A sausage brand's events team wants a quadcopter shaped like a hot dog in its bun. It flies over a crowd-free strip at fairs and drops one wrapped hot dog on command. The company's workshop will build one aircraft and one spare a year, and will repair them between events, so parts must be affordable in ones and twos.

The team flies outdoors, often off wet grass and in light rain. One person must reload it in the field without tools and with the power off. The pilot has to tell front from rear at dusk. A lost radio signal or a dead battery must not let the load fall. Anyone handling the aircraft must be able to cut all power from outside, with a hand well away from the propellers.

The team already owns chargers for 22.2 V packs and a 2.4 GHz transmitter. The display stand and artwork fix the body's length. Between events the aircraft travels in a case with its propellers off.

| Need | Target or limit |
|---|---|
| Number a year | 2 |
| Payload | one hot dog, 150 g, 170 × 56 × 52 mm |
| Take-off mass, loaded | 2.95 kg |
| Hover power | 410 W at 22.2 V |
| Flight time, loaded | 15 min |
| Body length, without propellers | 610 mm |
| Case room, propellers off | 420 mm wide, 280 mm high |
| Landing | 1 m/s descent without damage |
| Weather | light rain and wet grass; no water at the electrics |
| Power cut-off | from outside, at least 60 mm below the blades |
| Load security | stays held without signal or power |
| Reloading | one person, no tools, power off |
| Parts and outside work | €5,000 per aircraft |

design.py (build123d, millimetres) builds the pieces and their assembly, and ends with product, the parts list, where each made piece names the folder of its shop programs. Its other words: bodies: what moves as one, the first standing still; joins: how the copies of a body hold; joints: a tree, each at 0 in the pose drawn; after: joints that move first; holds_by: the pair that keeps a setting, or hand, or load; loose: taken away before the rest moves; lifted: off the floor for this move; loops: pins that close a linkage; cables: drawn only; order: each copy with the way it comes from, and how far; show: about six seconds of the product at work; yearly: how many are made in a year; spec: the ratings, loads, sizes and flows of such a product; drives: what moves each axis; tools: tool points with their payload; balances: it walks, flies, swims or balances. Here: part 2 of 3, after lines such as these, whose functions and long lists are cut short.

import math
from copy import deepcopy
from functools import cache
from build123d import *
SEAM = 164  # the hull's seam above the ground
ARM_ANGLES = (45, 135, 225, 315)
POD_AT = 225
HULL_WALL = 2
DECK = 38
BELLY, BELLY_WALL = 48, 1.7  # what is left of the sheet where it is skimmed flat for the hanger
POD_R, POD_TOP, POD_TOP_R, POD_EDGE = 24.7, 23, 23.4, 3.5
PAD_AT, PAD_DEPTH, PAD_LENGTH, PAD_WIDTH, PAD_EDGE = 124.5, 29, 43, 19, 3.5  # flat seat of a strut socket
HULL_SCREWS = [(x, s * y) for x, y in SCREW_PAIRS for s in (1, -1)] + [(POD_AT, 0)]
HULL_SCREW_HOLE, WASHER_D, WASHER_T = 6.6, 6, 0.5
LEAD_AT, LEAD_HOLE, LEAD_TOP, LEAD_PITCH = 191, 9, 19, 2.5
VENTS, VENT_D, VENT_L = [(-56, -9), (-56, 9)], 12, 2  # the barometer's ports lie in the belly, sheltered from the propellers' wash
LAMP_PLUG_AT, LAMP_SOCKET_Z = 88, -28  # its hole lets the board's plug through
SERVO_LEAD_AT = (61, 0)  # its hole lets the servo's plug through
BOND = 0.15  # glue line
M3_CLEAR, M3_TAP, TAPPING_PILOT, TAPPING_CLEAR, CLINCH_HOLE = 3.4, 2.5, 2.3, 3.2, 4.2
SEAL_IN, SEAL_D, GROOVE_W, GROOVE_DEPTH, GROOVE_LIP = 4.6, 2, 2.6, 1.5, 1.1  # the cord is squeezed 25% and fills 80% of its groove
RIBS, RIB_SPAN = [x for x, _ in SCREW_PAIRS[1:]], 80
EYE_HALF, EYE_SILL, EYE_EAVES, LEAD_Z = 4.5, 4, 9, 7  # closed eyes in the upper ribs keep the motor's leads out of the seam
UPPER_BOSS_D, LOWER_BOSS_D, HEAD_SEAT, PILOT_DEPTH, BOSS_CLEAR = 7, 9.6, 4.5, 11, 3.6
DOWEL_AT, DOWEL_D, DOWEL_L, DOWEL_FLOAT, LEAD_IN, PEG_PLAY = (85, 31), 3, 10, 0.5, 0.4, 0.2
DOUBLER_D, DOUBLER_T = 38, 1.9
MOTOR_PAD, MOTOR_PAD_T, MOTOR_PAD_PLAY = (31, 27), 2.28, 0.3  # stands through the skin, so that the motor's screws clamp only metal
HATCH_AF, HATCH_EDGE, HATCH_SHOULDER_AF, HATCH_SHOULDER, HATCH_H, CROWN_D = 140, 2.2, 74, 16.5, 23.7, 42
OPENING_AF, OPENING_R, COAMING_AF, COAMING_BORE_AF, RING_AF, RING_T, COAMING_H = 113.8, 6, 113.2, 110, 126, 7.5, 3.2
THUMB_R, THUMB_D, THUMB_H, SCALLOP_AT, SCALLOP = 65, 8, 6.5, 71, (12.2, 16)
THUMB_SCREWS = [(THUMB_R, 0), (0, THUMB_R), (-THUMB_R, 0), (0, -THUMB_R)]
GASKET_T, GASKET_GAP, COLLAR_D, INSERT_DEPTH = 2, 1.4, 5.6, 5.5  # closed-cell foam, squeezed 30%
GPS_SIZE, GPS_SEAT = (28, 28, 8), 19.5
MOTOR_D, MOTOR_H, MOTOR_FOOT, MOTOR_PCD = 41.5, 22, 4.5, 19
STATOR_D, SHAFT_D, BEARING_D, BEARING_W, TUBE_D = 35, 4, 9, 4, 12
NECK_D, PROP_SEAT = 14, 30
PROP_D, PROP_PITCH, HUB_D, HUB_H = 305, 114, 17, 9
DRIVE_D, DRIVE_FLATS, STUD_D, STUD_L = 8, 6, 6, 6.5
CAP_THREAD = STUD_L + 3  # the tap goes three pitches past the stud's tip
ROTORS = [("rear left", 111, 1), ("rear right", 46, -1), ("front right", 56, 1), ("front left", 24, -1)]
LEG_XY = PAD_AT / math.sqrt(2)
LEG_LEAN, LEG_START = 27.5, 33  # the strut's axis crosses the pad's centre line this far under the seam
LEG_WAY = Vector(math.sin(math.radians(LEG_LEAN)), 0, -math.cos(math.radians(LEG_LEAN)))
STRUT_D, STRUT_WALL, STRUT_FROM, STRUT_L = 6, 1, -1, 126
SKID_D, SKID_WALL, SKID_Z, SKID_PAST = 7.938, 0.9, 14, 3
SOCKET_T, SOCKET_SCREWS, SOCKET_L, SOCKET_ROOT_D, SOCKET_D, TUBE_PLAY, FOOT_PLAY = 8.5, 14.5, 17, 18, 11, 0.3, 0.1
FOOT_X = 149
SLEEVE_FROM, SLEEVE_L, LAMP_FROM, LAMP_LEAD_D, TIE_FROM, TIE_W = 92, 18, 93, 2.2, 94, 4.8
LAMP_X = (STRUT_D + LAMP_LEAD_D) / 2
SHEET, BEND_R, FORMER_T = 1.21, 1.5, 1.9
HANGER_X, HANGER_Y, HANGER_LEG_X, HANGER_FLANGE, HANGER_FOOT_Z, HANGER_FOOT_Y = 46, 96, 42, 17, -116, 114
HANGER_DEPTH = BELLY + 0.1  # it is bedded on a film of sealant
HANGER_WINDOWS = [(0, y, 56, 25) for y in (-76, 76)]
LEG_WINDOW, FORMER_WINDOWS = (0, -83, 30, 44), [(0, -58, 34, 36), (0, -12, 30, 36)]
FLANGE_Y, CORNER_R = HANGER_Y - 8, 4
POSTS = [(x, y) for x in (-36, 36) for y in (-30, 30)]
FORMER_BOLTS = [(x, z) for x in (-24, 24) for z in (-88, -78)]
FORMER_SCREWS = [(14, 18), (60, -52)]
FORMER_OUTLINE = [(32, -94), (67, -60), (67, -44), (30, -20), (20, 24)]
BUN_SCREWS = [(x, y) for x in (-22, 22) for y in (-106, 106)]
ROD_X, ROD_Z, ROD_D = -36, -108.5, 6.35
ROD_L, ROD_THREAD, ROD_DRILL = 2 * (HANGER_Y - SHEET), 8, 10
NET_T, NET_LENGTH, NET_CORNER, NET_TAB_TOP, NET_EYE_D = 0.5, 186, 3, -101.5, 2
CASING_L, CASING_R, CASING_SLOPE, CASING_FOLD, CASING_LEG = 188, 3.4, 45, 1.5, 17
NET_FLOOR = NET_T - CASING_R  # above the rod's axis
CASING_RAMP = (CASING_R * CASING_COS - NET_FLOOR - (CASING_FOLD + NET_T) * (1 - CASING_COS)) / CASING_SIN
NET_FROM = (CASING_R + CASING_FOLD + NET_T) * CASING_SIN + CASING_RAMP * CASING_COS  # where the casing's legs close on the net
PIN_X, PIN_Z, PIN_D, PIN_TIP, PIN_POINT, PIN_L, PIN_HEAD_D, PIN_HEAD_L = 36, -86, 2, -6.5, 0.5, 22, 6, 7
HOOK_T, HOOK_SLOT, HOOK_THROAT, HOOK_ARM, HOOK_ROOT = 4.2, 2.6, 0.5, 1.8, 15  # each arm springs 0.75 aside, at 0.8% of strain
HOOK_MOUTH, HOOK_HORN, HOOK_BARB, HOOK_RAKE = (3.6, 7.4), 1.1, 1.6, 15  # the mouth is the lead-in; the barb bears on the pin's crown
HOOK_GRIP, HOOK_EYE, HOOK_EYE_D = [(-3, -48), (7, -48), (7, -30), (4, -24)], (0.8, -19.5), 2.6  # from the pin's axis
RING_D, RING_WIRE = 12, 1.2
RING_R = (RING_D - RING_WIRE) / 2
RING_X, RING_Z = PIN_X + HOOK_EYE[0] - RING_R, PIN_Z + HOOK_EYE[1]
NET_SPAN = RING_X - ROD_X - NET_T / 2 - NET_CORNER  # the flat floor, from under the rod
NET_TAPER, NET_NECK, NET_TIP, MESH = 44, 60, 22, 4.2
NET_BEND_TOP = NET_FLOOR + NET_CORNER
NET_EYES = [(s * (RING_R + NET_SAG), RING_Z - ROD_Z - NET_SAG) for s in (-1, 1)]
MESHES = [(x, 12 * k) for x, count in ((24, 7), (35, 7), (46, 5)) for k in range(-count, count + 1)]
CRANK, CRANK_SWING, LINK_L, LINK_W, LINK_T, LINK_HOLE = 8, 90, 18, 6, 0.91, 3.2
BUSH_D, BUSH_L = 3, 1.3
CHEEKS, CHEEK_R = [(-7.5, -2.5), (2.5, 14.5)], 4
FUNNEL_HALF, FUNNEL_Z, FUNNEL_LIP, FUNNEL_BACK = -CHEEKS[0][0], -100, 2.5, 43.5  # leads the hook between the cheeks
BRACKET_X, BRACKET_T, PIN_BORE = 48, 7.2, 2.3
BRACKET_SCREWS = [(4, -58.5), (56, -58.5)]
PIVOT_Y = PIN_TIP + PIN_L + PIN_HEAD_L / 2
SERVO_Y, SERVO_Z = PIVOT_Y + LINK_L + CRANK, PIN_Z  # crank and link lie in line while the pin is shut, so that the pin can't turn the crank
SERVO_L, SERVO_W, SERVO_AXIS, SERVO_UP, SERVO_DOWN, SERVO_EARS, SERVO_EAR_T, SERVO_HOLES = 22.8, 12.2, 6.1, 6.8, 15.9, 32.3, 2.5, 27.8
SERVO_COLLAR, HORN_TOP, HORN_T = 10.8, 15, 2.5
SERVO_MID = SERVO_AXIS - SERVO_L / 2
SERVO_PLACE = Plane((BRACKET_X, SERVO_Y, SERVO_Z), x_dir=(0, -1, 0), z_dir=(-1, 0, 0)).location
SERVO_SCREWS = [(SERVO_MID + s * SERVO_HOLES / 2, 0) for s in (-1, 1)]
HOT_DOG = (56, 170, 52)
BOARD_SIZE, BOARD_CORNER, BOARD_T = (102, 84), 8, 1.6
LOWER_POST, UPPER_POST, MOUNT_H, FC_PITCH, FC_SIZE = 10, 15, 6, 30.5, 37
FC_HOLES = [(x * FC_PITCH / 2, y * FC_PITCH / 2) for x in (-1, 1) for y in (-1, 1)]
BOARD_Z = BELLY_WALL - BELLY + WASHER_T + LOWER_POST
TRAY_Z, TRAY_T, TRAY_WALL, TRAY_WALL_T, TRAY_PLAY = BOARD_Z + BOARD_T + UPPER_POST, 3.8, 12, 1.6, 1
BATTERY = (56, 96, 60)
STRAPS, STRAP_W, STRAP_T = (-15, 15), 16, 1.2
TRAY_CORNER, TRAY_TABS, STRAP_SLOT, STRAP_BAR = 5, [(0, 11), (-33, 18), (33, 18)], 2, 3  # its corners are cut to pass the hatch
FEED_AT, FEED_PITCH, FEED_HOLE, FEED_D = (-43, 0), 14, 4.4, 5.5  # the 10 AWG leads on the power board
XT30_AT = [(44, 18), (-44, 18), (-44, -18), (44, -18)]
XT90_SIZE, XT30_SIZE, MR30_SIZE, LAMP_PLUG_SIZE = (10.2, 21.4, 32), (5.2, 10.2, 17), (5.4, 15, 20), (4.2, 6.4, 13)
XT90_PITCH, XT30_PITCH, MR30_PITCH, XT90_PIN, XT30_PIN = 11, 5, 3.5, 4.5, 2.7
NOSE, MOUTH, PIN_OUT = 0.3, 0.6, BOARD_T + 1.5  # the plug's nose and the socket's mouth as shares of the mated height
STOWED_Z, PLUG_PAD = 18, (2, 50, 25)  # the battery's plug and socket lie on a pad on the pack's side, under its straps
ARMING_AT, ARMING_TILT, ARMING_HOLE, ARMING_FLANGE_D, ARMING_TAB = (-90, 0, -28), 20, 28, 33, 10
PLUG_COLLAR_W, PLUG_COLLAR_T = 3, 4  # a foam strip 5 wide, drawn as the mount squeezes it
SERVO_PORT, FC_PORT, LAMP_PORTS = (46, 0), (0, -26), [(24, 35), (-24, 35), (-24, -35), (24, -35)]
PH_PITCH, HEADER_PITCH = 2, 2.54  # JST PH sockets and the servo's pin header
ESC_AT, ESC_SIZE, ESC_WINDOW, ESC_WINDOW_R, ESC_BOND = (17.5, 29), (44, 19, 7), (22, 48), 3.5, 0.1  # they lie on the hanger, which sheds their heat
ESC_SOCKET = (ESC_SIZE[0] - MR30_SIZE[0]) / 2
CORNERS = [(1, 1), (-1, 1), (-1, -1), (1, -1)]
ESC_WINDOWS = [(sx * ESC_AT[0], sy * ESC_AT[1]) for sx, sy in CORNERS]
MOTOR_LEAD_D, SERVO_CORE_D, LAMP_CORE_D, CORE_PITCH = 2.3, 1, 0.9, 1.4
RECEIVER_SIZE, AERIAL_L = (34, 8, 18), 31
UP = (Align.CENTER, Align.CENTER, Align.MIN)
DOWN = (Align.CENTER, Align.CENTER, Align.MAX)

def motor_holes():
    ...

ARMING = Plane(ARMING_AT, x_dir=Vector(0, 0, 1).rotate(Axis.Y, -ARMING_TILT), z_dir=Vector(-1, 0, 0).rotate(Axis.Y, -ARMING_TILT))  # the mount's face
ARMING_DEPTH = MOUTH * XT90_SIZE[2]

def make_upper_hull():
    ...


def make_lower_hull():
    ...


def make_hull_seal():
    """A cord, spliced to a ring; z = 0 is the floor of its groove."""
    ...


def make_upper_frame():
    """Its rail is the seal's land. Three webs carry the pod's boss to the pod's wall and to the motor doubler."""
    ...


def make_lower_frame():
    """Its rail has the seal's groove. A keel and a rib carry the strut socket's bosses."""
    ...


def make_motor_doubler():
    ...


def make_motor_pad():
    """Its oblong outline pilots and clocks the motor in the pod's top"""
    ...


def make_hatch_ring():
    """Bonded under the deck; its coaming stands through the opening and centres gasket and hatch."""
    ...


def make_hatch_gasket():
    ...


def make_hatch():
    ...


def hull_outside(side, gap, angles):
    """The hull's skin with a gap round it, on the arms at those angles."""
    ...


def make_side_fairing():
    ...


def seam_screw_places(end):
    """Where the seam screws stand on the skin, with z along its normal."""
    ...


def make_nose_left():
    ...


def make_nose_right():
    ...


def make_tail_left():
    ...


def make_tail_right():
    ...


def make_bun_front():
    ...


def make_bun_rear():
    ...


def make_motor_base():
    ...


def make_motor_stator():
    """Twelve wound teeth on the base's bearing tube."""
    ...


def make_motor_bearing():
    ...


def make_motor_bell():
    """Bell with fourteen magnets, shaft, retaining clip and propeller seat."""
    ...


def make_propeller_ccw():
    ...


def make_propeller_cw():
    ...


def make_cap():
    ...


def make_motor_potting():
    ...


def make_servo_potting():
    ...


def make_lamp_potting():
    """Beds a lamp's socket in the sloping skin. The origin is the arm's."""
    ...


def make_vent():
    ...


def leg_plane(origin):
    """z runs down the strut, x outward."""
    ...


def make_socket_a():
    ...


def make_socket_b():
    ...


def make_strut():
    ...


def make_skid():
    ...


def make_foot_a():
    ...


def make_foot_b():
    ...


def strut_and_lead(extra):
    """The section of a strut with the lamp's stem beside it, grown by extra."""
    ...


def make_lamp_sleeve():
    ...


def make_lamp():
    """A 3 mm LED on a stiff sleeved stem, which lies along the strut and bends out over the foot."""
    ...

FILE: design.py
def make_strut_tie():
    with BuildPart() as tie:
        extrude(strut_and_lead(1.2), amount=TIE_W)
        with Locations((-STRUT_D / 2 - 1.8, 0)):
            Box(3.6, 6, TIE_W, align=UP)
        extrude(strut_and_lead(0), amount=TIE_W, mode=Mode.SUBTRACT)
    return tie.part


# ---------------------------------------------------------------- hanger, formers and release

def bent_strip(points):
    """A sheet's section along its middle line."""
    with BuildSketch() as strip:
        with BuildLine():
            FilletPolyline(*points, radius=BEND_R + SHEET / 2)
        trace(line_width=SHEET)
    return strip.sketch


def make_hanger():
    """A channel under the belly, with two legs for the formers and the net, and feet for the bun. The origin is on the seam.
    It is also the speed controllers' heat plate: 0.05 m2 in the open bay shed their 10 W at about 25 K."""
    top, leg, sole = -HANGER_DEPTH - SHEET / 2, HANGER_Y - SHEET / 2, HANGER_FOOT_Z + SHEET / 2
    with BuildPart() as hanger:
        with BuildSketch(Plane.YZ):
            add(bent_strip([(-HANGER_FOOT_Y, sole), (-leg, sole), (-leg, top), (leg, top), (leg, sole), (HANGER_FOOT_Y, sole)]))
        extrude(amount=HANGER_LEG_X, both=True)
        with BuildSketch(Plane.XZ):
            side, hem = HANGER_X - SHEET / 2, -HANGER_DEPTH - HANGER_FLANGE
            add(bent_strip([(-side, hem), (-side, top), (side, top), (side, hem)]))
        extrude(amount=FLANGE_Y, both=True)
        with BuildSketch(Plane.XY.offset(top)):
            for x, y, w, h in HANGER_WINDOWS:
                with Locations((x, y)):
                    RectangleRounded(w, h, CORNER_R)
            with Locations(*POSTS):
                Circle(M3_CLEAR / 2)
        extrude(amount=SHEET, both=True, mode=Mode.SUBTRACT)
        with BuildSketch(Plane.XZ):
            with Locations(LEG_WINDOW[:2]):
                RectangleRounded(*LEG_WINDOW[2:], CORNER_R)
            with Locations(*FORMER_BOLTS, (ROD_X, ROD_Z)):
                Circle(M3_CLEAR / 2)
        extrude(amount=HANGER_Y + 1, both=True, mode=Mode.SUBTRACT)
        with Locations(*[(x, y, sole) for x, y in BUN_SCREWS], *[Location((side, y, z), (0, 90, 0)) for y, z in BRACKET_SCREWS]):
            Cylinder(CLINCH_HOLE / 2, 2 * SHEET, mode=Mode.SUBTRACT)
    return hanger.part


def make_former():
    with BuildPart() as former:
        with BuildSketch() as plate:
            Polygon(*FORMER_OUTLINE, *[(-x, y) for x, y in FORMER_OUTLINE[::-1]], align=None)
            fillet(plate.vertices(), CORNER_R)
            for x, y, w, h in FORMER_WINDOWS:
                with Locations((x, y)):
                    RectangleRounded(w, h, CORNER_R, mode=Mode.SUBTRACT)
            with Locations(*FORMER_BOLTS):
                Circle(CLINCH_HOLE / 2, mode=Mode.SUBTRACT)
            with Locations(*[(s * x, y) for x, y in FORMER_SCREWS for s in (-1, 1)]):
                Circle(TAPPING_CLEAR / 2, mode=Mode.SUBTRACT)
        extrude(amount=FORMER_T)
    return former.part


def make_release_bracket():
    y0, y1, top = CHEEKS[0][0], SERVO_Y + SERVO_EARS - 7, BRACKET_SCREWS[0][1] + 6
    with BuildPart() as bracket:
        with BuildSketch(Plane.YZ.offset(BRACKET_X)):
            with Locations(((y0 + y1) / 2, (top + PIN_Z - 10.5) / 2)):
                RectangleRounded(y1 - y0, top - PIN_Z + 10.5, 1)
            with Locations((SERVO_Y - SERVO_MID, SERVO_Z)):  # window for a micro servo
                Rectangle(SERVO_L + 0.5, SERVO_W + 0.5, mode=Mode.SUBTRACT)
            with Locations((PIVOT_Y - 6, PIN_Z + 12.7)):
                RectangleRounded(26, 12, 3, mode=Mode.SUBTRACT)
        extrude(amount=BRACKET_T)
        with Locations(*[Location((HANGER_X, y, z), (0, 90, 0)) for y, z in BRACKET_SCREWS]):
            Box(11, 11, BRACKET_X - HANGER_X, align=UP)
            Cylinder(M3_CLEAR / 2, 20, mode=Mode.SUBTRACT)
        with BuildSketch(Plane.YZ.offset(PIN_X - CHEEK_R)):  # the cheeks open downward into a funnel
            for inner, outer in (CHEEKS[0][::-1], CHEEKS[1]):
                mouth, lip = math.copysign(FUNNEL_HALF, inner), math.copysign(FUNNEL_HALF + FUNNEL_LIP, inner)
                corners = [(inner, PIN_Z + CHEEK_R), (inner, PIN_Z - CHEEK_R), (mouth, FUNNEL_Z), (lip, FUNNEL_Z), (outer, PIN_Z - CHEEK_R), (outer, PIN_Z + CHEEK_R)]
                Polygon(*(corners if inner > 0 else corners[::-1]), align=None)
        extrude(amount=BRACKET_X + BRACKET_T - PIN_X + CHEEK_R)
        with BuildSketch(Plane.XZ):  # the funnel's back
            Polygon((BRACKET_X, FUNNEL_Z), (BRACKET_X + BRACKET_T, FUNNEL_Z), (BRACKET_X + BRACKET_T, PIN_Z + CHEEK_R), (FUNNEL_BACK, PIN_Z + CHEEK_R), (FUNNEL_BACK, PIN_Z), align=None)
        extrude(amount=FUNNEL_HALF, both=True)
        with Locations(Location((PIN_X, 0, PIN_Z), (90, 0, 0))):
            Cylinder(PIN_BORE / 2, 2 * CHEEKS[1][1], mode=Mode.SUBTRACT)
        with Locations(*[SERVO_PLACE * Pos(*at) for at in SERVO_SCREWS]):
            Cylinder(0.9, 2 * BRACKET_T, mode=Mode.SUBTRACT)
    return bracket.part


def make_latch_pin():
    with BuildPart() as pin:
        with BuildSketch(Plane.XZ):
            Polygon((0, 0), (PIN_D / 2 - PIN_POINT, 0), (PIN_D / 2, -PIN_POINT), (PIN_D / 2, -PIN_L), (PIN_HEAD_D / 2, -PIN_L),
                    (PIN_HEAD_D / 2, -PIN_L - PIN_HEAD_L), (0, -PIN_L - PIN_HEAD_L), align=None)
        revolve(axis=Axis.Z)
        with Locations(Location((0, 0, -PIN_L - PIN_HEAD_L / 2), (0, 90, 0))):  # M2 for the link's pivot
            Cylinder(1, 2 * PIN_HEAD_D, mode=Mode.SUBTRACT)
    return pin.part


def make_link():
    with BuildPart() as link:
        with BuildSketch():
            SlotCenterToCenter(LINK_L, LINK_W)
            with GridLocations(LINK_L, 0, 2, 1):
                Circle(LINK_HOLE / 2, mode=Mode.SUBTRACT)
        extrude(amount=LINK_T)
    return link.part


def make_pivot_bush():
    with BuildPart() as bush:
        Cylinder(BUSH_D / 2, BUSH_L, align=UP)
        Cylinder(1.05, BUSH_L, align=UP, mode=Mode.SUBTRACT)
    return bush.part


def make_net_rod():
    with BuildPart() as rod:
        Cylinder(ROD_D / 2, ROD_L)
        with Locations(Location((0, 0, ROD_L / 2)), Location((0, 0, -ROD_L / 2), (180, 0, 0))):
            Cylinder(1.5, ROD_THREAD, align=DOWN, mode=Mode.SUBTRACT)
            Cylinder(M3_TAP / 2, ROD_DRILL, align=DOWN, mode=Mode.SUBTRACT)
    return rod.part


def make_net_casing():
    """A strip folded round the rod; the net is stitched between its legs. The origin is on the rod's axis."""
    with BuildPart() as casing:
        with BuildSketch(Plane.XZ):
            with BuildLine():
                for out in (0, NET_T):
                    leg = Line((CASING_LEG, -CASING_R - out), (0, -CASING_R - out))
                    wrap = JernArc(leg @ 1, leg % 1, CASING_R + out, -180 - CASING_SLOPE)
                    ramp = PolarLine(wrap @ 1, CASING_RAMP, -CASING_SLOPE)
                    fold = JernArc(ramp @ 1, ramp % 1, CASING_FOLD + NET_T - out, CASING_SLOPE)
                    Line(fold @ 1, (CASING_LEG, NET_FLOOR + out))
                for z in (-CASING_R - NET_T, NET_FLOOR):
                    Line((CASING_LEG, z), (CASING_LEG, z + NET_T))
            make_face()
        extrude(amount=CASING_L / 2, both=True)
    return casing.part


def make_net():
    """A hammock with two eyes for the ring. The origin is on the rod's axis."""
    tab = NET_TAB_TOP - ROD_Z
    with BuildPart() as net:
        with BuildSketch(Plane.XZ):
            with BuildLine():
                Line((NET_FROM, NET_FLOOR), (NET_SPAN, NET_FLOOR))
                CenterArc((NET_SPAN, NET_BEND_TOP), NET_CORNER, -90, 90)
                Line((NET_SPAN + NET_CORNER, NET_BEND_TOP), (NET_SPAN + NET_CORNER, tab))
                offset(amount=NET_T, side=Side.RIGHT)
            make_face()
        extrude(amount=NET_LENGTH / 2, both=True)
        with BuildSketch():
            plan = [(0, NET_LENGTH / 2 + 1), (NET_TAPER, NET_LENGTH / 2 + 1), (NET_TAPER, NET_LENGTH / 2), (NET_SPAN - 1, NET_NECK / 2), (2 * NET_SPAN, NET_NECK / 2)]
            Polygon(*[(x, -y) for x, y in plan], *plan[::-1], align=None)
            with Locations(*MESHES):
                RegularPolygon(MESH, 4, mode=Mode.SUBTRACT)
        extrude(amount=2 * tab, both=True, mode=Mode.INTERSECT)
        with BuildSketch(Plane.YZ.offset(NET_SPAN)):
            for s in (-1, 1):
                Polygon(*[(s * y, z) for y, z in [(NET_NECK / 2, NET_BEND_TOP + 1), (NET_NECK, NET_BEND_TOP + 1), (NET_NECK, tab), (NET_TIP / 2, tab)][::s]], align=None)
            with Locations(*NET_EYES):
                Circle(NET_EYE_D / 2)
        extrude(amount=2 * NET_CORNER, mode=Mode.SUBTRACT)
    return net.part


def make_net_ring():
    with BuildPart() as ring:
        Torus(RING_R, RING_WIRE / 2)
    return ring.part


def make_net_hook():
    """Held by its grip in the belly's opening and pushed up the funnel, it snaps over the shut pin with about 6 N, with the aircraft dead.
    The inner arm's barb reaches over the pin and is raked, so that the load draws it further on; the outer arm is its keeper.
    It lets go only when the servo draws the pin. The origin is on the pin's axis."""
    slot, outer, rake, (mouth, top) = HOOK_SLOT / 2, HOOK_SLOT / 2 + HOOK_ARM, math.radians(HOOK_RAKE), HOOK_MOUTH
    tip = slot - HOOK_THROAT
    arm = [(outer, -HOOK_ROOT), (outer, PIN_D), (mouth + HOOK_HORN, top - 1), (mouth + HOOK_HORN, top), (mouth, top)]
    seat = [(x, (PIN_D / 2 - x * math.sin(rake)) / math.cos(rake)) for x in (-slot, tip)]
    jaws = [(slot, HOOK_BARB), (slot, slot - HOOK_ROOT), (-slot, slot - HOOK_ROOT), *seat, (tip, HOOK_BARB)]
    with BuildPart() as hook:
        with BuildSketch() as outline:
            Polygon(*HOOK_GRIP, (HOOK_GRIP[-1][0], -HOOK_ROOT - 2), *arm, *jaws, *[(-x, y) for x, y in arm[::-1]], align=None)
            fillet(outline.vertices().group_by(Axis.Y)[0], 3)
            with Locations((0, slot - HOOK_ROOT)):
                Circle(slot, mode=Mode.SUBTRACT)
            with Locations(HOOK_EYE):
                Circle(HOOK_EYE_D / 2, mode=Mode.SUBTRACT)
        extrude(amount=HOOK_T / 2, both=True)
    return hook.part


def make_servo_case():
    with BuildPart() as case:
        with Locations((SERVO_MID, 0, -SERVO_DOWN)):
            Box(SERVO_L, SERVO_W, SERVO_UP + SERVO_DOWN, align=UP)
        with BuildSketch():
            with Locations((SERVO_MID, 0)):
                RectangleRounded(SERVO_EARS, SERVO_W, 1)
            with Locations(*SERVO_SCREWS):
                Circle(1.2, mode=Mode.SUBTRACT)
        extrude(amount=SERVO_EAR_T)
        Cylinder(5.8, SERVO_COLLAR, align=UP)
        with Locations((-6.6, 0)):
            Cylinder(2.8, SERVO_COLLAR, align=UP)
        with Locations((0, 0, SERVO_COLLAR)):
            Hole(2.5, 3)
    return case.part


def make_servo_output():
    """Spline shaft with its aluminium horn."""
    with BuildPart() as output:
        with Locations((0, 0, SERVO_COLLAR - 2.9)):
            Cylinder(2.4, 4, align=UP)
        with Locations((0, 0, HORN_TOP)):
            Cylinder(3.6, HORN_TOP - SERVO_COLLAR - 0.3, align=DOWN)
            Cylinder(1.8, 1, align=UP)
        with BuildSketch(Plane.XY.offset(HORN_TOP)):
            SlotCenterPoint((CRANK / 2, 0), (CRANK, 0), 5)
            with Locations((CRANK, 0)):
                Circle(1, mode=Mode.SUBTRACT)
        extrude(amount=-HORN_T)
    return output.part


def make_hot_dog():
    width, length, height = HOT_DOG
    with BuildPart() as hot_dog:
        Box(width, length - 20, height - 10, align=UP)
        fillet(hot_dog.edges(), 16)
        with BuildSketch(Plane.XY.offset(height - 13)):
            SlotOverall(length, 26, rotation=90)
            split(bisect_by=Plane.YZ)
        revolve(axis=Axis((0, 0, height - 13), (0, 1, 0)))
    return hot_dog.part


# ---------------------------------------------------------------- electrics

def make_power_board():
    with BuildPart() as board:
        with BuildSketch() as outline:
            Rectangle(*BOARD_SIZE)
            chamfer(outline.vertices(), BOARD_CORNER)
            with Locations(*POSTS, *FC_HOLES):
                Circle(1.6, mode=Mode.SUBTRACT)
            for places, pitch, d in (([FEED_AT], FEED_PITCH, FEED_HOLE), (XT30_AT, XT30_PITCH, XT30_PIN)):
                with Locations(*places):
                    with GridLocations(0, pitch, 1, 2):
                        Circle(d / 2, mode=Mode.SUBTRACT)
        extrude(amount=BOARD_T)
    return board.part


def keyed(width, length):
    """The outline of an XT plug: two corners are cut, so that it goes in one way only."""
    with BuildSketch() as outline:
        Rectangle(width, length)
        chamfer(outline.vertices().group_by(Axis.Y)[0], width / 3)
    return outline.sketch


def socket_shell(size):
    width, length, height = size
    with BuildPart() as shell:
        extrude(keyed(width, length), amount=height * MOUTH)
        extrude(keyed(width - 1.4, length - 1.4).moved(Location((0, 0, height * NOSE))), amount=height, mode=Mode.SUBTRACT)
    return shell.part


def xt_socket(size, pitch, pin):
    with BuildPart() as socket:
        add(socket_shell(size))
        with GridLocations(0, pitch, 1, 2):
            Cylinder(pin / 2 - 0.05, PIN_OUT, align=DOWN)
    return socket.part


def xt_plug(size):
    width, length, height = size
    with BuildPart() as plug:
        extrude(keyed(width - 1.36, length - 1.36).moved(Location((0, 0, height * NOSE))), amount=height * (MOUTH - NOSE))
        extrude(keyed(width, length).moved(Location((0, 0, height * MOUTH))), amount=height * (1 - MOUTH))
    return plug.part


def make_battery_socket():
    return xt_socket(XT90_SIZE, XT90_PITCH, XT90_PIN)


def make_battery_plug():
    return xt_plug(XT90_SIZE)


def make_arming_plug():
    """An XT90 plug whose poles are bridged under a cap with a pull tab."""
    width, length, height = XT90_SIZE
    with BuildPart() as plug:
        add(xt_plug(XT90_SIZE))
        with BuildSketch(Plane.YZ):
            with Locations((0, height)):
                RectangleRounded(length - width, 2 * ARMING_TAB, 3)
            with Locations((0, height + ARMING_TAB / 2)):
                Circle(2, mode=Mode.SUBTRACT)
        extrude(amount=2, both=True)
    return plug.part


def make_plug_collar():
    """Glued round the arming plug, it keeps rain from the contacts. The origin is on the side that meets the mount."""
    with BuildPart() as collar:
        with BuildSketch():
            RectangleRounded(XT90_SIZE[0] + 2 * PLUG_COLLAR_W, XT90_SIZE[1] + 2 * PLUG_COLLAR_W, PLUG_COLLAR_W)
            add(keyed(*XT90_SIZE[:2]), mode=Mode.SUBTRACT)
        extrude(amount=PLUG_COLLAR_T)
    return collar.part


def make_arming_mount():
    """A flanged bush in the lower hull's right flank, far under the blades, that holds the arming socket. The origin is the middle of its face."""
    with BuildPart() as mount:
        Cylinder(ARMING_FLANGE_D / 2, ARMING_DEPTH * 0.7, align=DOWN)
        chamfer(mount.edges().group_by(Axis.Z)[-1], 0.8)
        for hull in hull_outside(-1, BOND, ARM_ANGLES[1:3]):
            add(ARMING.location.inverse() * hull, mode=Mode.SUBTRACT)
        with BuildSketch(Plane.XZ):
            spigot = ARMING_HOLE / 2 - BOND
            Polygon((0, -1), (0, -ARMING_DEPTH * 0.7), (spigot - 1, -ARMING_DEPTH * 0.7), (spigot, 1 - ARMING_DEPTH * 0.7), (spigot, -1), align=None)
        revolve(axis=Axis.Z)
        extrude(keyed(XT90_SIZE[0] + BOND, XT90_SIZE[1] + BOND), amount=-ARMING_DEPTH, mode=Mode.SUBTRACT)
    return mount.part


def make_controller_socket():
    return xt_socket(XT30_SIZE, XT30_PITCH, XT30_PIN)


def make_controller_plug():
    return xt_plug(XT30_SIZE)


def make_lamp_socket():
    return xt_socket(LAMP_PLUG_SIZE, CORE_PITCH, LAMP_CORE_D)


def make_lamp_plug():
    return xt_plug(LAMP_PLUG_SIZE)


def make_speed_controller():
    """Its flat heat spreader is below, and the motor's socket stands on its outer end."""
    length, width, height = ESC_SIZE
    with BuildPart() as esc:
        Box(length, width, height - 2, align=UP)
        with Locations(Location((5 - length / 2, 0, height / 2), (90, 0, 0))):  # capacitor
            Cylinder(height / 2 - 0.2, width - 3)
        with Locations((ESC_SOCKET, 0)):
            add(socket_shell(MR30_SIZE))
    return esc.part


def make_motor_plug():
    return xt_plug(MR30_SIZE)


def make_flight_controller():
    with BuildPart() as controller:
        with BuildSketch():
            RectangleRounded(FC_SIZE, FC_SIZE, 3)
            with Locations(*FC_HOLES):
                Circle(1.6, mode=Mode.SUBTRACT)
        extrude(amount=BOARD_T)
        with Locations((0, 0, BOARD_T)):
            Box(10, 10, 1.4, align=UP, rotation=(0, 0, 45))
            with PolarLocations(FC_SIZE / 2 - 2.2, 4):  # sockets
                Box(4.4, 23, 3.4, align=UP)
    return controller.part


def make_gps():
    width, length, height = GPS_SIZE
    with BuildPart() as gps:
        Box(width - 3, length - 3, height / 2, align=DOWN)  # patch aerial
        with Locations((0, 0, -height / 2)):
            Box(width, length, height / 2, align=DOWN)
    return gps.part


def make_receiver():
    with BuildPart() as receiver:
        Box(*RECEIVER_SIZE, align=UP)
        fillet(receiver.edges().filter_by(Axis.Y), 2)
        for s in (-1, 1):  # two aerials at right angles
            with Locations(Plane((s * (RECEIVER_SIZE[0] / 2 - 2), 0, RECEIVER_SIZE[2] / 2), z_dir=(s, 1, 0)).location):
                Cylinder(0.55, AERIAL_L, align=UP)
    return receiver.part


def make_battery():
    with BuildPart() as battery:
        Box(*BATTERY, align=UP)
        fillet(battery.edges().filter_by(Axis.Y), 4)
    return battery.part


def make_plug_pad():
    with BuildPart() as pad:
        Box(*PLUG_PAD, align=(Align.MAX, Align.CENTER, Align.CENTER))
    return pad.part


def make_battery_tray():
    width, length = BATTERY[0] + 2 * TRAY_PLAY, BATTERY[1] + 2 * TRAY_PLAY
    slots = [(s * (BATTERY[0] + STRAP_SLOT) / 2, y) for s in (-1, 1) for y in STRAPS]
    with BuildPart() as tray:
        with BuildSketch() as floor:
            Rectangle(width + 2 * TRAY_WALL_T, length + 2 * TRAY_WALL_T)
            chamfer(floor.vertices(), TRAY_CORNER)
            RectangleRounded(BATTERY[0] + 2 * (STRAP_SLOT + STRAP_BAR), 2 * POSTS[-1][1], 1)
            for x, y in POSTS:
                SlotCenterPoint((x * 0.88, y), (x, y), 12)
            with Locations(*POSTS):
                Circle(M3_CLEAR / 2, mode=Mode.SUBTRACT)
            with Locations((0, -37), (0, 37)):
                RectangleRounded(36, 12, 3, mode=Mode.SUBTRACT)
            with Locations(*slots):  # closed slots keep the straps on the tray
                Rectangle(STRAP_SLOT, STRAP_W + 1, mode=Mode.SUBTRACT)
        extrude(amount=TRAY_T)
        with BuildSketch():  # walls
            for s in (-1, 1):
                with Locations((0, s * (length + TRAY_WALL_T) / 2)):
                    Rectangle(width - 2 * TRAY_CORNER, TRAY_WALL_T)
                for y, run in TRAY_TABS:
                    with Locations((s * (width + TRAY_WALL_T) / 2, y)):
                        Rectangle(TRAY_WALL_T, run)
        extrude(amount=TRAY_T + TRAY_WALL)
    return tray.part


def make_strap():
    """Round the tray's floor, the pack and its stowed plug."""
    half, height, out = BATTERY[0] / 2, BATTERY[2] + TRAY_T, BATTERY[0] / 2 + PLUG_PAD[0] + XT90_SIZE[0]
    low, high = (STOWED_Z - TRAY_Z + s * XT90_SIZE[1] / 2 for s in (-1, 1))
    with BuildPart() as strap:
        with BuildSketch(Plane.XZ):
            inside = Polygon((half, 0), (half, height), (-half, height), (-out, high), (-out, low), (-half, TRAY_T), (-half, 0), align=None)
            offset(amount=STRAP_T)
            add(inside, mode=Mode.SUBTRACT)
        extrude(amount=STRAP_W / 2, both=True)
    return strap.part


# ---------------------------------------------------------------- fasteners
# The machine screws, studs and posts carry a locking and sealing patch, which is not drawn

def screw(d, length, head_d, head_h, point=0.3, hexagon=0):
    """A pan or button head on z = 0, with a cross recess or a hexagon socket."""
    with BuildPart() as fastener:
        with BuildSketch(Plane.XZ):
            with BuildLine():
                Polyline((head_d / 2, head_h * 0.3), (head_d / 2, 0), (d / 2, 0), (d / 2, point - length), (max(d / 2 - point, 0.3), -length), (0, -length), (0, head_h), (head_d * 0.25, head_h))
                RadiusArc((head_d * 0.25, head_h), (head_d / 2, head_h * 0.3), head_d * 0.45)
            make_face()
        revolve(axis=Axis.Z)
        with BuildSketch(Plane.XY.offset(head_h)):
            if hexagon:
                RegularPolygon(hexagon / 2, 6, major_radius=False)
            else:
                Rectangle(head_d * 0.45, d * 0.2)
                Rectangle(d * 0.2, head_d * 0.45)
        extrude(amount=-head_h * 0.6, mode=Mode.SUBTRACT)
    return fastener.part


def make_thumb_screw():
    with BuildPart() as thumb:
        Cylinder(THUMB_D / 2, THUMB_H, align=UP)
        chamfer(thumb.edges().group_by(Axis.Z)[-1], 0.4)
        with Locations((0, 0, 1)):
            with PolarLocations(THUMB_D / 2, 12):
                Cylinder(0.45, THUMB_H, align=UP, mode=Mode.SUBTRACT)
        Cylinder(1.5, 10, align=DOWN)
    return thumb.part


def post(height, stud=0, hexagonal=True):
    """An M3 spacer on z = 0, tapped through, or with a stud below."""
    with BuildPart() as spacer:
        with BuildSketch():
            RegularPolygon(2.75, 6, major_radius=False) if hexagonal else Circle(3.5)
        extrude(amount=height)
        with Locations((0, 0, height)):
            Cylinder(1.5, height * 0.7 if stud else height, align=DOWN, mode=Mode.SUBTRACT)
        if stud:
            Cylinder(1.5, stud, align=DOWN)
    return spacer.part


def make_sealing_washer():
    with BuildPart() as washer:
        Cylinder(WASHER_D / 2, WASHER_T, align=UP)
        Cylinder(TAPPING_CLEAR / 2, WASHER_T, align=UP, mode=Mode.SUBTRACT)
    return washer.part


def make_clinch_nut():
    with BuildPart() as nut:
        Cylinder(3.15, 1.5, align=UP)
        Cylinder(CLINCH_HOLE / 2, 0.9, align=DOWN)
        Cylinder(1.5, 4, mode=Mode.SUBTRACT)
    return nut.part


def make_insert():
    with BuildPart() as insert:
        Cylinder(2, 4, align=DOWN)
        Cylinder(1.5, 4, align=DOWN, mode=Mode.SUBTRACT)
    return insert.part


def make_dowel():
    with BuildPart() as dowel:
        Cylinder(DOWEL_D / 2, DOWEL_L, align=UP)
        chamfer(dowel.edges().filter_by(GeomType.CIRCLE), 0.3)
    return dowel.part


# ---------------------------------------------------------------- places

AIR = Pos(0, 0, SEAM)
FLIP = Rot(180, 0, 0)
ARMS = [AIR * Rot(0, 0, angle) for angle in ARM_ANGLES]
PODS = [arm * Pos(POD_AT, 0, POD_TOP - HULL_WALL) for arm in ARMS]
MOTORS = [pod * Pos(0, 0, MOTOR_PAD_T) for pod in PODS]
BELLS = [Pos(motor.position) * Rot(0, 0, blade) for motor, (_, blade, _) in zip(MOTORS, ROTORS)]
SIDES = [Rot(0, 0, 0 if sx > 0 else 180) for sx, _ in CORNERS]
SOCKETS = [AIR * Pos(sx * LEG_XY, sy * LEG_XY, -PAD_DEPTH) * side for (sx, sy), side in zip(CORNERS, SIDES)]
LEGS = [socket * leg_plane((0, 0, PAD_DEPTH - LEG_START)).location for socket in SOCKETS]
FEET = [Pos(sx * FOOT_X, sy * LEG_XY, 0) * side for (sx, sy), side in zip(CORNERS, SIDES)]
FORMERS = [AIR * Rot(0, 0, turn) * Pos(0, -HANGER_Y, 0) * Rot(90, 0, 0) for turn in (0, 180)]
HATCH = AIR * Pos(0, 0, DECK + GASKET_GAP)
BOARD = AIR * Pos(0, 0, BOARD_Z)
BOARD_TOP = BOARD * Pos(0, 0, BOARD_T)
TRAY = AIR * Pos(0, 0, TRAY_Z)
OUTLETS = [BOARD_TOP * Pos(x, y) * Rot(0, 0, 0 if y > 0 else 180) for x, y in XT30_AT]
ESCS = [AIR * Pos(x, y, ESC_BOND - HANGER_DEPTH) * Rot(0, 0, math.copysign(90, y)) for x, y in ESC_WINDOWS]
LAMP_PLUGS = [arm * Pos(LAMP_PLUG_AT, 0, LAMP_SOCKET_Z) * FLIP for arm in ARMS]
STOWED_X, STOWED_Y = -(BATTERY[0] + XT90_SIZE[0]) / 2 - PLUG_PAD[0], XT90_SIZE[2] / 2
STOWED = AIR * Pos(STOWED_X, STOWED_Y, STOWED_Z) * Rot(90, 0, 0)
ARMING_SOCKET = AIR * ARMING.location * Pos(0, 0, -ARMING_DEPTH)
PIVOTS = [AIR * Pos(BRACKET_X - HORN_TOP, y, PIN_Z) * Rot(0, -90, 0) for y in (PIVOT_Y, PIVOT_Y + LINK_L)]
LINK_X = BRACKET_X - HORN_TOP - 0.2
RECEIVER_Y, RECEIVER_Z = (COAMING_BORE_AF + RING_AF) / 4, DECK - HULL_WALL - RING_T - RECEIVER_SIZE[2]

if __name__ == "__main__":
    upper_frame, lower_frame, doubler, fairing = make_upper_frame(), make_lower_frame(), make_motor_doubler(), make_side_fairing()
    base, stator, bearing, bell, cap = make_motor_base(), make_motor_stator(), make_motor_bearing(), make_motor_bell(), make_cap()
    ccw, cw, vent, washer = make_propeller_ccw(), make_propeller_cw(), make_vent(), make_sealing_washer()
    motor_potting, lamp_potting, motor_plug, motor_pad = make_motor_potting(), make_lamp_potting(), make_motor_plug(), make_motor_pad()
    lamp_socket, lamp_plug, xt90_socket = make_lamp_socket(), make_lamp_plug(), make_battery_socket()
    socket_a, socket_b, foot_a, foot_b, strut, skid = make_socket_a(), make_socket_b(), make_foot_a(), make_foot_b(), make_strut(), make_skid()
    sleeve, lamp, tie, former, strap, esc = make_lamp_sleeve(), make_lamp(), make_strut_tie(), make_former(), make_strap(), make_speed_controller()
    xt30_socket, xt30_plug, thumb, clinch, insert, dowel = make_controller_socket(), make_controller_plug(), make_thumb_screw(), make_clinch_nut(), make_insert(), make_dowel()
    tapping_9, tapping_13, tapping_19 = (screw(2.9, length, 5.5, 2.4, 2.3) for length in (9.5, 13, 19))
    small_6, small_9 = (screw(2.2, length, 4.2, 1.8, 1.7) for length in (6.5, 9.5))
    pan_m3, pan_m2, bush = screw(3, 8, 5.6, 2.4), screw(2, 4, 4, 1.6), make_pivot_bush()
    button_5, button_6, button_8, button_12 = (screw(3, length, 5.7, 1.65, hexagon=2) for length in (5, 6, 8, 12))
    lower_post, upper_post, mount, nut = post(LOWER_POST), post(UPPER_POST, 6), post(MOUNT_H, 5, False), post(2.4)

    assembly = Compound(children=[
        AIR * make_lower_hull(),  # Lower hull-1
        AIR * make_upper_hull(),  # Upper hull-1
        ARMS[0] * Pos(0, 0, -GROOVE_DEPTH) * make_hull_seal(),  # Hull seal-1
        *[arm * upper_frame for arm in ARMS],  # Upper frame
        *[arm * lower_frame for arm in ARMS],  # Lower frame
        *[arm * Pos(*DOWEL_AT, -DOWEL_L / 2) * dowel for arm in ARMS],  # Dowel
        *[arm * Pos(x, y, -HEAD_SEAT) * FLIP * washer for arm in ARMS for x, y in HULL_SCREWS],  # Sealing washer
        *[AIR * Pos(x, y, BELLY_WALL - BELLY) * washer for x, y in POSTS],  # Sealing washer
        *[arm * Pos(x, y, -HEAD_SEAT - WASHER_T) * FLIP * tapping_13 for arm in ARMS for x, y in HULL_SCREWS],  # Hull screw
        *[pod * Pos(0, 0, -DOUBLER_T) * doubler for pod in PODS],  # Motor doubler
        *[pod * motor_pad for pod in PODS],  # Motor pad
        *[arm * Pos(LEAD_AT, 0, LEAD_TOP) * motor_potting for arm in ARMS],  # Motor potting
        *[arm * lamp_potting for arm in ARMS],  # Lamp potting
        *[place * lamp_socket for place in LAMP_PLUGS],  # Lamp socket
        *[place * lamp_plug for place in LAMP_PLUGS],  # Lamp plug
        *[AIR * Pos(x, y, -BELLY) * vent for x, y in VENTS],  # Vent
        AIR * Pos(*SERVO_LEAD_AT, -BELLY) * FLIP * make_servo_potting(),  # Servo potting-1
        AIR * Pos(0, 0, DECK - HULL_WALL) * make_hatch_ring(),  # Hatch ring-1
        *[AIR * Pos(x, y, DECK - HULL_WALL) * insert for x, y in THUMB_SCREWS],  # Insert
        AIR * Pos(0, 0, DECK) * make_hatch_gasket(),  # Hatch gasket-1
        HATCH * make_hatch(),  # Hatch-1
        *[HATCH * Pos(x, y, HATCH_EDGE) * thumb for x, y in THUMB_SCREWS],  # Thumb screw
        *[AIR * Rot(0, 0, turn) * fairing for turn in (0, 180)],  # Side fairing
        AIR * make_nose_left(),  # Nose left-1
        AIR * make_nose_right(),  # Nose right-1
        AIR * make_tail_left(),  # Tail left-1
        AIR * make_tail_right(),  # Tail right-1
        *[AIR * place * small_6 for end in (-1, 1) for place in seam_screw_places(end)],  # Seam screw
        *[place * former for place in FORMERS],  # Former
        *[place * Pos(s * x, z, 0) * FLIP * tapping_9 for place in FORMERS for x, z in FORMER_SCREWS for s in (-1, 1)],  # Former screw
        *[place * Pos(x, z, FORMER_T) * clinch for place in FORMERS for x, z in FORMER_BOLTS],  # Former nut
        *[place * Pos(x, z, -SHEET) * FLIP * button_5 for place in FORMERS for x, z in FORMER_BOLTS],  # Former bolt
        AIR * make_bun_front(),  # Bun front-1
        AIR * make_bun_rear(),  # Bun rear-1
        *[AIR * Pos(x, y, HANGER_FOOT_Z - 2.5) * FLIP * button_6 for x, y in BUN_SCREWS],  # Bun screw
        AIR * make_hanger(),  # Hanger-1
        *[AIR * Pos(x, y, HANGER_FOOT_Z + SHEET) * clinch for x, y in BUN_SCREWS],  # Hanger nut
        *[AIR * Pos(HANGER_X - SHEET, y, z) * Rot(0, -90, 0) * clinch for y, z in BRACKET_SCREWS],  # Hanger nut
        *[AIR * Pos(x, y, -HANGER_DEPTH - SHEET) * FLIP * button_8 for x, y in POSTS],  # Belly screw
        *[motor * base for motor in MOTORS],  # Motor base
        *[motor * stator for motor in MOTORS],  # Motor stator

        *[motor * Pos(0, 0, z) * bearing for motor in MOTORS for z in (1, MOTOR_H - 3 - BEARING_W)],  # Motor bearing
        *[place * bell for place in BELLS[0::2]],  # Bell CCW
        *[place * bell for place in BELLS[1::2]],  # Bell CW
        *[pod * Pos(x, y, -DOUBLER_T) * FLIP * pan_m3 for pod in PODS for x, y in motor_holes()],  # Motor screw
        *[place * Pos(0, 0, PROP_SEAT) * ccw for place in BELLS[0::2]],  # Propeller CCW
        *[place * Pos(0, 0, PROP_SEAT) * cw for place in BELLS[1::2]],  # Propeller CW
        *[place * Pos(0, 0, PROP_SEAT + HUB_H) * cap for place in BELLS[0::2]],  # Silver cap
        *[place * Pos(0, 0, PROP_SEAT + HUB_H) * cap for place in BELLS[1::2]],  # Black cap
        *[place * socket_a for place in SOCKETS[0::2]],  # Socket A
        *[place * socket_b for place in SOCKETS[1::2]],  # Socket B
        *[arm * Pos(PAD_AT + s * SOCKET_SCREWS, 0, -PAD_DEPTH - SOCKET_T) * FLIP * tapping_19 for arm in ARMS for s in (-1, 1)],  # Socket screw
        *[leg * Pos(0, 0, STRUT_FROM) * strut for leg in LEGS],  # Strut
        *[leg * Pos(0, 0, SLEEVE_FROM) * sleeve for leg in LEGS[2:]],  # Lamp sleeve
        *[leg * Pos(LAMP_X, 0, LAMP_FROM) * lamp for leg in LEGS[:2]],  # Red lamp
        *[leg * Pos(LAMP_X, 0, LAMP_FROM) * lamp for leg in LEGS[2:]],  # Green lamp
        *[leg * Pos(0, 0, TIE_FROM) * tie for leg in LEGS[:2]],  # Strut tie
        *[place * foot_a for place in FEET[0::2]],  # Foot A
        *[place * foot_b for place in FEET[1::2]],  # Foot B
        *[Pos(s * FOOT_X, 0, SKID_Z) * Rot(90, 0, 0) * skid for s in (1, -1)],  # Skid
        AIR * make_release_bracket(),  # Release bracket-1
        *[AIR * Pos(BRACKET_X + BRACKET_T, y, z) * Rot(0, 90, 0) * button_12 for y, z in BRACKET_SCREWS],  # Bracket screw
        AIR * SERVO_PLACE * make_servo_case(),  # Servo case-1
        AIR * SERVO_PLACE * make_servo_output(),  # Servo output-1
        *[AIR * SERVO_PLACE * Pos(*at, SERVO_EAR_T) * small_9 for at in SERVO_SCREWS],  # Servo screw
        AIR * Pos(PIN_X, PIN_TIP, PIN_Z) * Rot(90, 0, 0) * make_latch_pin(),  # Latch pin-1
        AIR * Plane((LINK_X, PIVOT_Y + LINK_L / 2, PIN_Z), x_dir=(0, 1, 0), z_dir=(-1, 0, 0)).location * make_link(),  # Link-1
        *[place * bush for place in PIVOTS],  # Pivot bush
        *[place * Pos(0, 0, BUSH_L) * pan_m2 for place in PIVOTS],  # Pivot screw
        AIR * Pos(ROD_X, 0, ROD_Z) * Rot(90, 0, 0) * make_net_rod(),  # Net rod-1
        *[AIR * Pos(ROD_X, s * HANGER_Y, ROD_Z) * Rot(-90 * s, 0, 0) * button_8 for s in (-1, 1)],  # Rod screw
        AIR * Pos(ROD_X, 0, ROD_Z) * make_net_casing(),  # Net casing-1
        AIR * Pos(ROD_X, 0, ROD_Z) * make_net(),  # Net-1
        AIR * Pos(RING_X, 0, RING_Z) * make_net_ring(),  # Net ring-1
        AIR * Pos(PIN_X, 0, PIN_Z) * Rot(90, 0, 0) * make_net_hook(),  # Net hook-1
        AIR * Pos(0, 0, ROD_Z + NET_FLOOR) * make_hot_dog(),  # Hot dog-1
        *[AIR * Pos(x, y, BOARD_Z - LOWER_POST) * lower_post for x, y in POSTS],  # Lower post
        BOARD * make_power_board(),  # Power board-1
        *[BOARD_TOP * Pos(x, y) * upper_post for x, y in POSTS],  # Upper post
        STOWED * xt90_socket,  # Battery socket-1
        STOWED * make_battery_plug(),  # Battery plug-1
        AIR * ARMING.location * make_arming_mount(),  # Arming mount-1
        ARMING_SOCKET * xt90_socket,  # Arming socket-1
        ARMING_SOCKET * make_arming_plug(),  # Arming plug-1
        AIR * ARMING.location * make_plug_collar(),  # Plug collar-1
        *[place * xt30_socket for place in OUTLETS],  # Controller socket
        *[place * xt30_plug for place in OUTLETS],  # Controller plug
        *[BOARD_TOP * Pos(x, y) * mount for x, y in FC_HOLES],  # Rubber mount
        *[BOARD * Pos(x, y) * FLIP * nut for x, y in FC_HOLES],  # Mount nut
        BOARD_TOP * Pos(0, 0, MOUNT_H) * make_flight_controller(),  # Flight controller-1
        *[BOARD_TOP * Pos(x, y, MOUNT_H + BOARD_T) * button_5 for x, y in FC_HOLES],  # Controller screw
        *[place * esc for place in ESCS],  # Speed controller
        *[place * Pos(ESC_SOCKET, 0) * motor_plug for place in ESCS],  # Motor plug
        TRAY * make_battery_tray(),  # Battery tray-1
        *[TRAY * Pos(x, y, TRAY_T) * button_8 for x, y in POSTS],  # Tray screw
        AIR * Pos(0, RECEIVER_Y, RECEIVER_Z) * make_receiver(),  # Receiver-1
        TRAY * Pos(0, 0, TRAY_T) * make_battery(),  # Battery-1
        AIR * Pos(-BATTERY[0] / 2, 0, STOWED_Z) * make_plug_pad(),  # Plug pad-1
        *[TRAY * Pos(0, y, 0) * strap for y in STRAPS],  # Strap
        HATCH * Pos(0, 0, GPS_SEAT + 2) * make_gps(),  # GPS-1
    ])


# ---------------------------------------------------------------- product

YELLOW, RED = "#f0a50f paint", "#d63a1e paint"
MOTOR = "brushless outrunner motor 3510, 430 KV, 22.2 V 17.4 A 411 W, M6 shaft, right- and left-hand pair"
SEALANT = "marine polyurethane sealant"
SERVO = "hobby servo micro 13 g, waterproof, metal gears, 5 V 0.8 A, 0.18 N m, aluminium horn"


def made(folder, material, finish, **more):
    return {"folder": folder, "material": material, "finish": finish, **more}


def bought(name, material, finish, grams, **more):
    return {"bought": name, "material": material, "finish": finish, "grams": grams, **more}


def thread(male, d, pitch, start, stop):
    return {"male": male, "d": d, "pitch": pitch, "from": start, "to": stop}


def copies(name, count, first=1):
    return [f"{name}-{k}" for k in range(first, first + count)]


def paired(ccw, cw):
    """The copies on the four arms, of two pieces that take turns."""
    return [f"{ccw}-1", f"{cw}-1", f"{ccw}-2", f"{cw}-2"]


def joined(firsts, seconds, how):
    """Each copy of the first list with its partner in the second, or with the only one."""
    return [[a, seconds[k % len(seconds)], how] for k, a in enumerate(firsts)]


def put(names, way=None, travel=60, **more):
    step = {"put": names if isinstance(names, list) else [names], **more}
    return {**step, "from": list(way), "travel": travel} if way else step


def cable(d, colour, place, *points):
    """A lead through points (x, y, z, direction) of that place."""
    turn = Rot(*place.orientation)
    return {"d": d, "finish": f"{colour} rubber",
            "through": [["frame", list((place * Pos(*p[:3])).position), list((turn * Pos(*p[3])).position)] for p in points]}


def seen_from(arm, x, y, z):
    """A point of the airframe in an arm's coordinates."""
    return tuple((arm.inverse() * AIR * Pos(x, y, z)).position)


ABOVE, BELOW, OUT, IN, AFT, FORE = (0, 0, 1), (0, 0, -1), (1, 0, 0), (-1, 0, 0), (0, 1, 0), (0, -1, 0)
BELL_NAMES, PROP_NAMES, CAP_NAMES = paired("Bell CCW", "Bell CW"), paired("Propeller CCW", "Propeller CW"), paired("Silver cap", "Black cap")
SOCKET_NAMES, FOOT_NAMES, LAMP_NAMES = paired("Socket A", "Socket B"), paired("Foot A", "Foot B"), copies("Red lamp", 2) + copies("Green lamp", 2)
ROTOR_NAMES = [f"{name} rotor" for name, _, _ in ROTORS]
LEG_WAYS = [(sx * LEG_WAY.X, 0, LEG_WAY.Z) for sx, _ in CORNERS]
STUD = thread(True, STUD_D, 1, [0, 0, PROP_SEAT + HUB_H - 1], [0, 0, PROP_SEAT + HUB_H + STUD_L])
CAP_THREADS = [thread(False, STUD_D, 1, [0, 0, 0], [0, 0, CAP_THREAD])]


def sausage_steps(name, end, former, first_screw):
    screws = [put(f"Seam screw-{first_screw + k}", tuple(Plane(place).z_dir), 20) for k, place in enumerate(seam_screw_places(end))]
    inward = (0, -end, 0)
    return [{"group": f"{name} former", "steps": [put(f"Former-{former}"), put(copies("Former nut", 4, 4 * former - 3), (0, end, 0), 10)]},
            {"group": name, "steps": [put(f"{name} right-1"), put(f"{name} left-1", OUT, 40), *screws, put(f"@{name} former", inward, 120),
                                      put(copies("Former screw", 4, 4 * former - 3), inward, 20)]},
            put(f"@{name}", (0, end, 0), 200), put(copies("Former bolt", 4, 4 * former - 3), inward, 15)]


def leg_steps(k, way):
    """The lamp is tied to a rear strut, and sleeved to a front one."""
    fixing = put(f"Strut tie-{k + 1}", in_place="tied") if k < 2 else put(f"Lamp sleeve-{k - 1}", tuple(-Vector(way)), STRUT_L)
    return [{"group": f"leg {k + 1}", "steps": [put(f"Strut-{k + 1}"), put(LAMP_NAMES[k], tuple(Plane(LEGS[k]).x_dir), 10), fixing]}, put(f"@leg {k + 1}", way, 30)]


# Supply rails
#   22.2 V, 18.5 A in hover and 70 A at the motors' limit: six-cell pack, XT90 plug and 10 AWG leads (90 A). The plus lead runs through the arming plug
#     on the hull's flank, then through a 0.5 milliohm shunt on the power board. Each speed controller's outlet has a 30 A fuse of its own.
#   5 V, 1 A: first regulator, through the link lead to the flight controller, which feeds receiver and GPS.
#   5 V, 1 A: second regulator, for the servo (0.8 A stalled) and the four lamps (15 mA each).
# Each motor (17.4 A at most): three 18 AWG leads, threaded through the upper frame's eyes and then soldered into a keyed MR30 plug. No lead joins the
#   hull's halves while they are closed: the plug is pushed on through the hatch. Its 40 A speed controller lies on the hanger, and has 16 AWG leads to
#   an XT30 plug on the power board, and a signal and a ground core from the flight controller.
# Servo: three-core lead to the power board, which passes on the flight controller's pulse.
# Each lamp: two cores, glued up the outside of its strut, to a keyed plug under the arm's root; from its socket, two cores to the power board.
# GPS: a six-core lead with slack to lay the hatch aside. Receiver: three cores to the flight controller.
# The small JST and servo plugs on the boards are left out: their leads are drawn to the sockets' pins
def battery_wiring():
    top, turn, (feed_x, _) = BOARD_Z + BOARD_T, 3 * FEED_D, FEED_AT
    low, high = (STOWED_Z + s * XT90_PITCH / 2 for s in (-1, 1))
    inward, back = tuple(-ARMING.z_dir), STOWED_Y + PIN_OUT
    cups = [(*(ARMING.location * Pos(0, s * XT90_PITCH / 2, -ARMING_DEPTH - PIN_OUT)).position, inward) for s in (-1, 1)]
    front, rear = sorted(cups, key=lambda cup: cup[1])
    end, pack_x = -BATTERY[1] / 2, STOWED_X + 2 * turn

    def to_socket(y, z):
        return [(STOWED_X - 2 * turn, y, z, AFT), (STOWED_X - turn, y + turn, z, OUT), (STOWED_X, y, z, FORE), (STOWED_X, back, z, FORE)]

    return [*[cable(FEED_D, colour, AIR, (pack_x, end, z, FORE), (STOWED_X + turn, end - turn, z, IN), (STOWED_X, end, z, AFT), (STOWED_X, -STOWED_Y, z, AFT))
              for z, colour in ((high, "red"), (low, "black"))],
            cable(FEED_D, "red", AIR, front, (-61, -7, -2, ABOVE), (-63, 0, 17, (-0.1, 1, 1)), *to_socket(26, high)),
            cable(FEED_D, "red", AIR, rear, (feed_x - turn, FEED_PITCH / 2, top + turn, OUT), (feed_x, FEED_PITCH / 2, top, BELOW)),
            cable(FEED_D, "black", AIR, (feed_x, -FEED_PITCH / 2, top, ABOVE), (feed_x - 2, -FEED_PITCH / 2, -9, (-0.2, 0, 1)), (-55, 8, 9, (-0.6, 1, 0.3)), *to_socket(33, low))]


def wiring():
    top, fc_z, fc_edge = BOARD_Z + BOARD_T, BOARD_Z + 2 * BOARD_T + MOUNT_H + 1.7, FC_SIZE / 2
    poles, leads, esc_z, turn = ((1, "red"), (-1, "black")), battery_wiring(), 4.4 - HANGER_DEPTH, 8
    plug_y, plug_top, plug_z = ESC_AT[1] + ESC_SOCKET, ESC_BOND - HANGER_DEPTH + MR30_SIZE[2], top + XT30_SIZE[2]
    motor_way = [(RIBS[0] - 3, LEAD_Z, OUT), (LEAD_AT - 7, LEAD_Z, OUT), (LEAD_AT, LEAD_Z + 7, ABOVE), (LEAD_AT, 18.5, ABOVE), (LEAD_AT + 7.5, 26, OUT),
                 (POD_AT - MOTOR_D / 2 + 1.2, 26, OUT)]
    for arm, leg, (sx, sy), plug, port in zip(ARMS, LEGS, CORNERS, XT30_AT, LAMP_PORTS):
        hand = sx * sy
        for k in (-1, 0, 1):
            x, y, z = seen_from(arm, sx * (ESC_AT[0] - hand * k * MR30_PITCH), sy * plug_y, plug_top)
            leads.append(cable(MOTOR_LEAD_D, "#f0a50f", arm, (x, y, z, ABOVE), (x + 5.5, y + 4.5 * hand, z + 7, (1, 0.6 * hand, 0.1)),
                               (68 + 2 * k * hand, 19 * hand + 2.2 * k, -14, (0.7, -hand, 0.6)), (82, 2 * hand + k * LEAD_PITCH, 2, (1, -0.4 * hand, 0.7)),
                               *[(x, k * LEAD_PITCH, z, way) for x, z, way in motor_way]))
        for s, colour in poles:
            x, y = abs(plug[0]), plug[1] + sy * s * XT30_PITCH / 2
            leads.append(cable(2.6, colour, AIR, (sx * (ESC_AT[0] + ESC_SIZE[1] / 2), y, esc_z, (sx, 0, 0)), (sx * (x + turn), y, esc_z, (sx, 0, 0)), (sx * (x + 2 * turn), y, esc_z + turn, ABOVE),
                               (sx * (x + 2 * turn), y, plug_z, ABOVE), (sx * (x + turn), y, plug_z + turn, (-sx, 0, 0)), (sx * x, y, plug_z, BELOW)))
        for apart, colour in ((0, "white"), (1, "black")):
            x = ESC_AT[0] - ESC_SIZE[1] / 2
            leads.append(cable(0.9, colour, AIR, (sx * x, sy * (45 + apart), esc_z, (-sx, 0, 0)), (sx * (x - 3), sy * (45 + apart), esc_z + 3, ABOVE), (sx * (x - 3), sy * (45 + apart), -25.5, ABOVE),
                               (sx * (x - 2 + apart), sy * 41, -22, (0, -sy, 0)), (sx * (x + apart), sy * 27, -22, (0, -sy, 0)), (sx * (x + apart), sy * fc_edge, fc_z, (0, -sy, 0))))
        on_leg = lambda x, y, z, way=BELOW: (*(arm.inverse() * leg * Pos(x, y, z)).position, tuple((Rot(*(arm.inverse() * leg).orientation) * Pos(*way)).position))
        beside, mouth = (STRUT_D + LAMP_CORE_D) / 2, LAMP_SOCKET_Z - LAMP_PLUG_SIZE[2]
        for s, colour in ((1, "#303030"), (-1, "black")):
            apart = s * LAMP_CORE_D / 2
            leads.append(cable(LAMP_CORE_D, colour, arm, on_leg(LAMP_X, apart, LAMP_FROM), on_leg(beside, apart, SLEEVE_FROM - 6),
                               on_leg(0.75 * beside - 0.7 * hand * apart, 0.7 * apart + 0.75 * hand * beside, 76, (-0.2, 0.2 * hand, -1)), on_leg(-hand * apart, hand * beside, 66),
                               on_leg(-hand * apart, hand * beside, 32), on_leg(-hand * apart - 3, hand * (beside + 6), 21, (-0.6, hand, -0.8)), (102, apart - 3 * hand, -42, (-1, 0.3 * hand, 0)),
                               (LAMP_PLUG_AT + 3, s * CORE_PITCH / 2, mouth - 3, IN), (LAMP_PLUG_AT, s * CORE_PITCH / 2, mouth, ABOVE)))
        for s, colour in poles:
            x, y, z = seen_from(arm, port[0] - s * sx * PH_PITCH / 2, port[1], top)
            cup = LAMP_SOCKET_Z + PIN_OUT
            leads.append(cable(LAMP_CORE_D, colour, arm, (LAMP_PLUG_AT, s * hand * CORE_PITCH / 2, cup, ABOVE), (LAMP_PLUG_AT - 3, s * hand * CORE_PITCH / 2, cup + 3, IN),
                               (x + 14, y, -23, (-1, 0, -0.1)), (x, y, z, BELOW)))
    for k, colour in ((-1, "orange"), (0, "red"), (1, "brown")):
        servo_x, pin, hole = BRACKET_X + SERVO_DOWN - 3 + k, (SERVO_PORT[0], SERVO_PORT[1] + k * HEADER_PITCH), (SERVO_LEAD_AT[0], k * CORE_PITCH)
        leads += [cable(SERVO_CORE_D, colour, AIR, (servo_x, SERVO_Y - SERVO_AXIS, SERVO_Z, FORE), (servo_x - 1, 16, SERVO_Z + 6, (0, -1, 0.7)),
                        (*hole, -BELLY - 5, ABOVE), (*hole, top + 7, ABOVE), ((hole[0] + pin[0]) / 2, 2 * k, top + 15.5, IN), (*pin, top + 10, BELOW), (*pin, top, BELOW)),
                  cable(SERVO_CORE_D, colour, AIR, (k, RECEIVER_Y, RECEIVER_Z, BELOW), (k, RECEIVER_Y, fc_z + 6, BELOW), (k, RECEIVER_Y - 6, fc_z, FORE), (k, fc_edge, fc_z, FORE))]
    leads += [cable(0.9, colour, AIR, (FC_PORT[0] + k * PH_PITCH, FC_PORT[1], top, ABOVE), (k, -fc_edge, fc_z, AFT))
              for k, colour in enumerate(("yellow", "blue", "black", "red", "orange"), -2)]
    return leads + [cable(2, "black", AIR, (GPS_SIZE[0] / 2, 0, 55, OUT), (38, -4, 38, BELOW), (38, -5, -2, BELOW), (46, -5, -10, OUT), (54, -5, -2, ABOVE), (54, 5, 18, ABOVE),
                          (46, 5, 26, IN), (38, 5, 18, BELOW), (38, 5, fc_z + 8, BELOW), (30, 5, fc_z, IN), (fc_edge, 5, fc_z, IN))]


product = {
    "name": "Hot dog delivery quadcopter",
    "yearly": 2,  # a promotional aircraft and its spare
    "balances": True,  # it flies
    "pieces": {  # "resin" is a tough, ABS-like grade that takes tapping screws, and "foam" is closed-cell EPDM
        "Lower hull": made("lower_hull", "ABS", YELLOW),
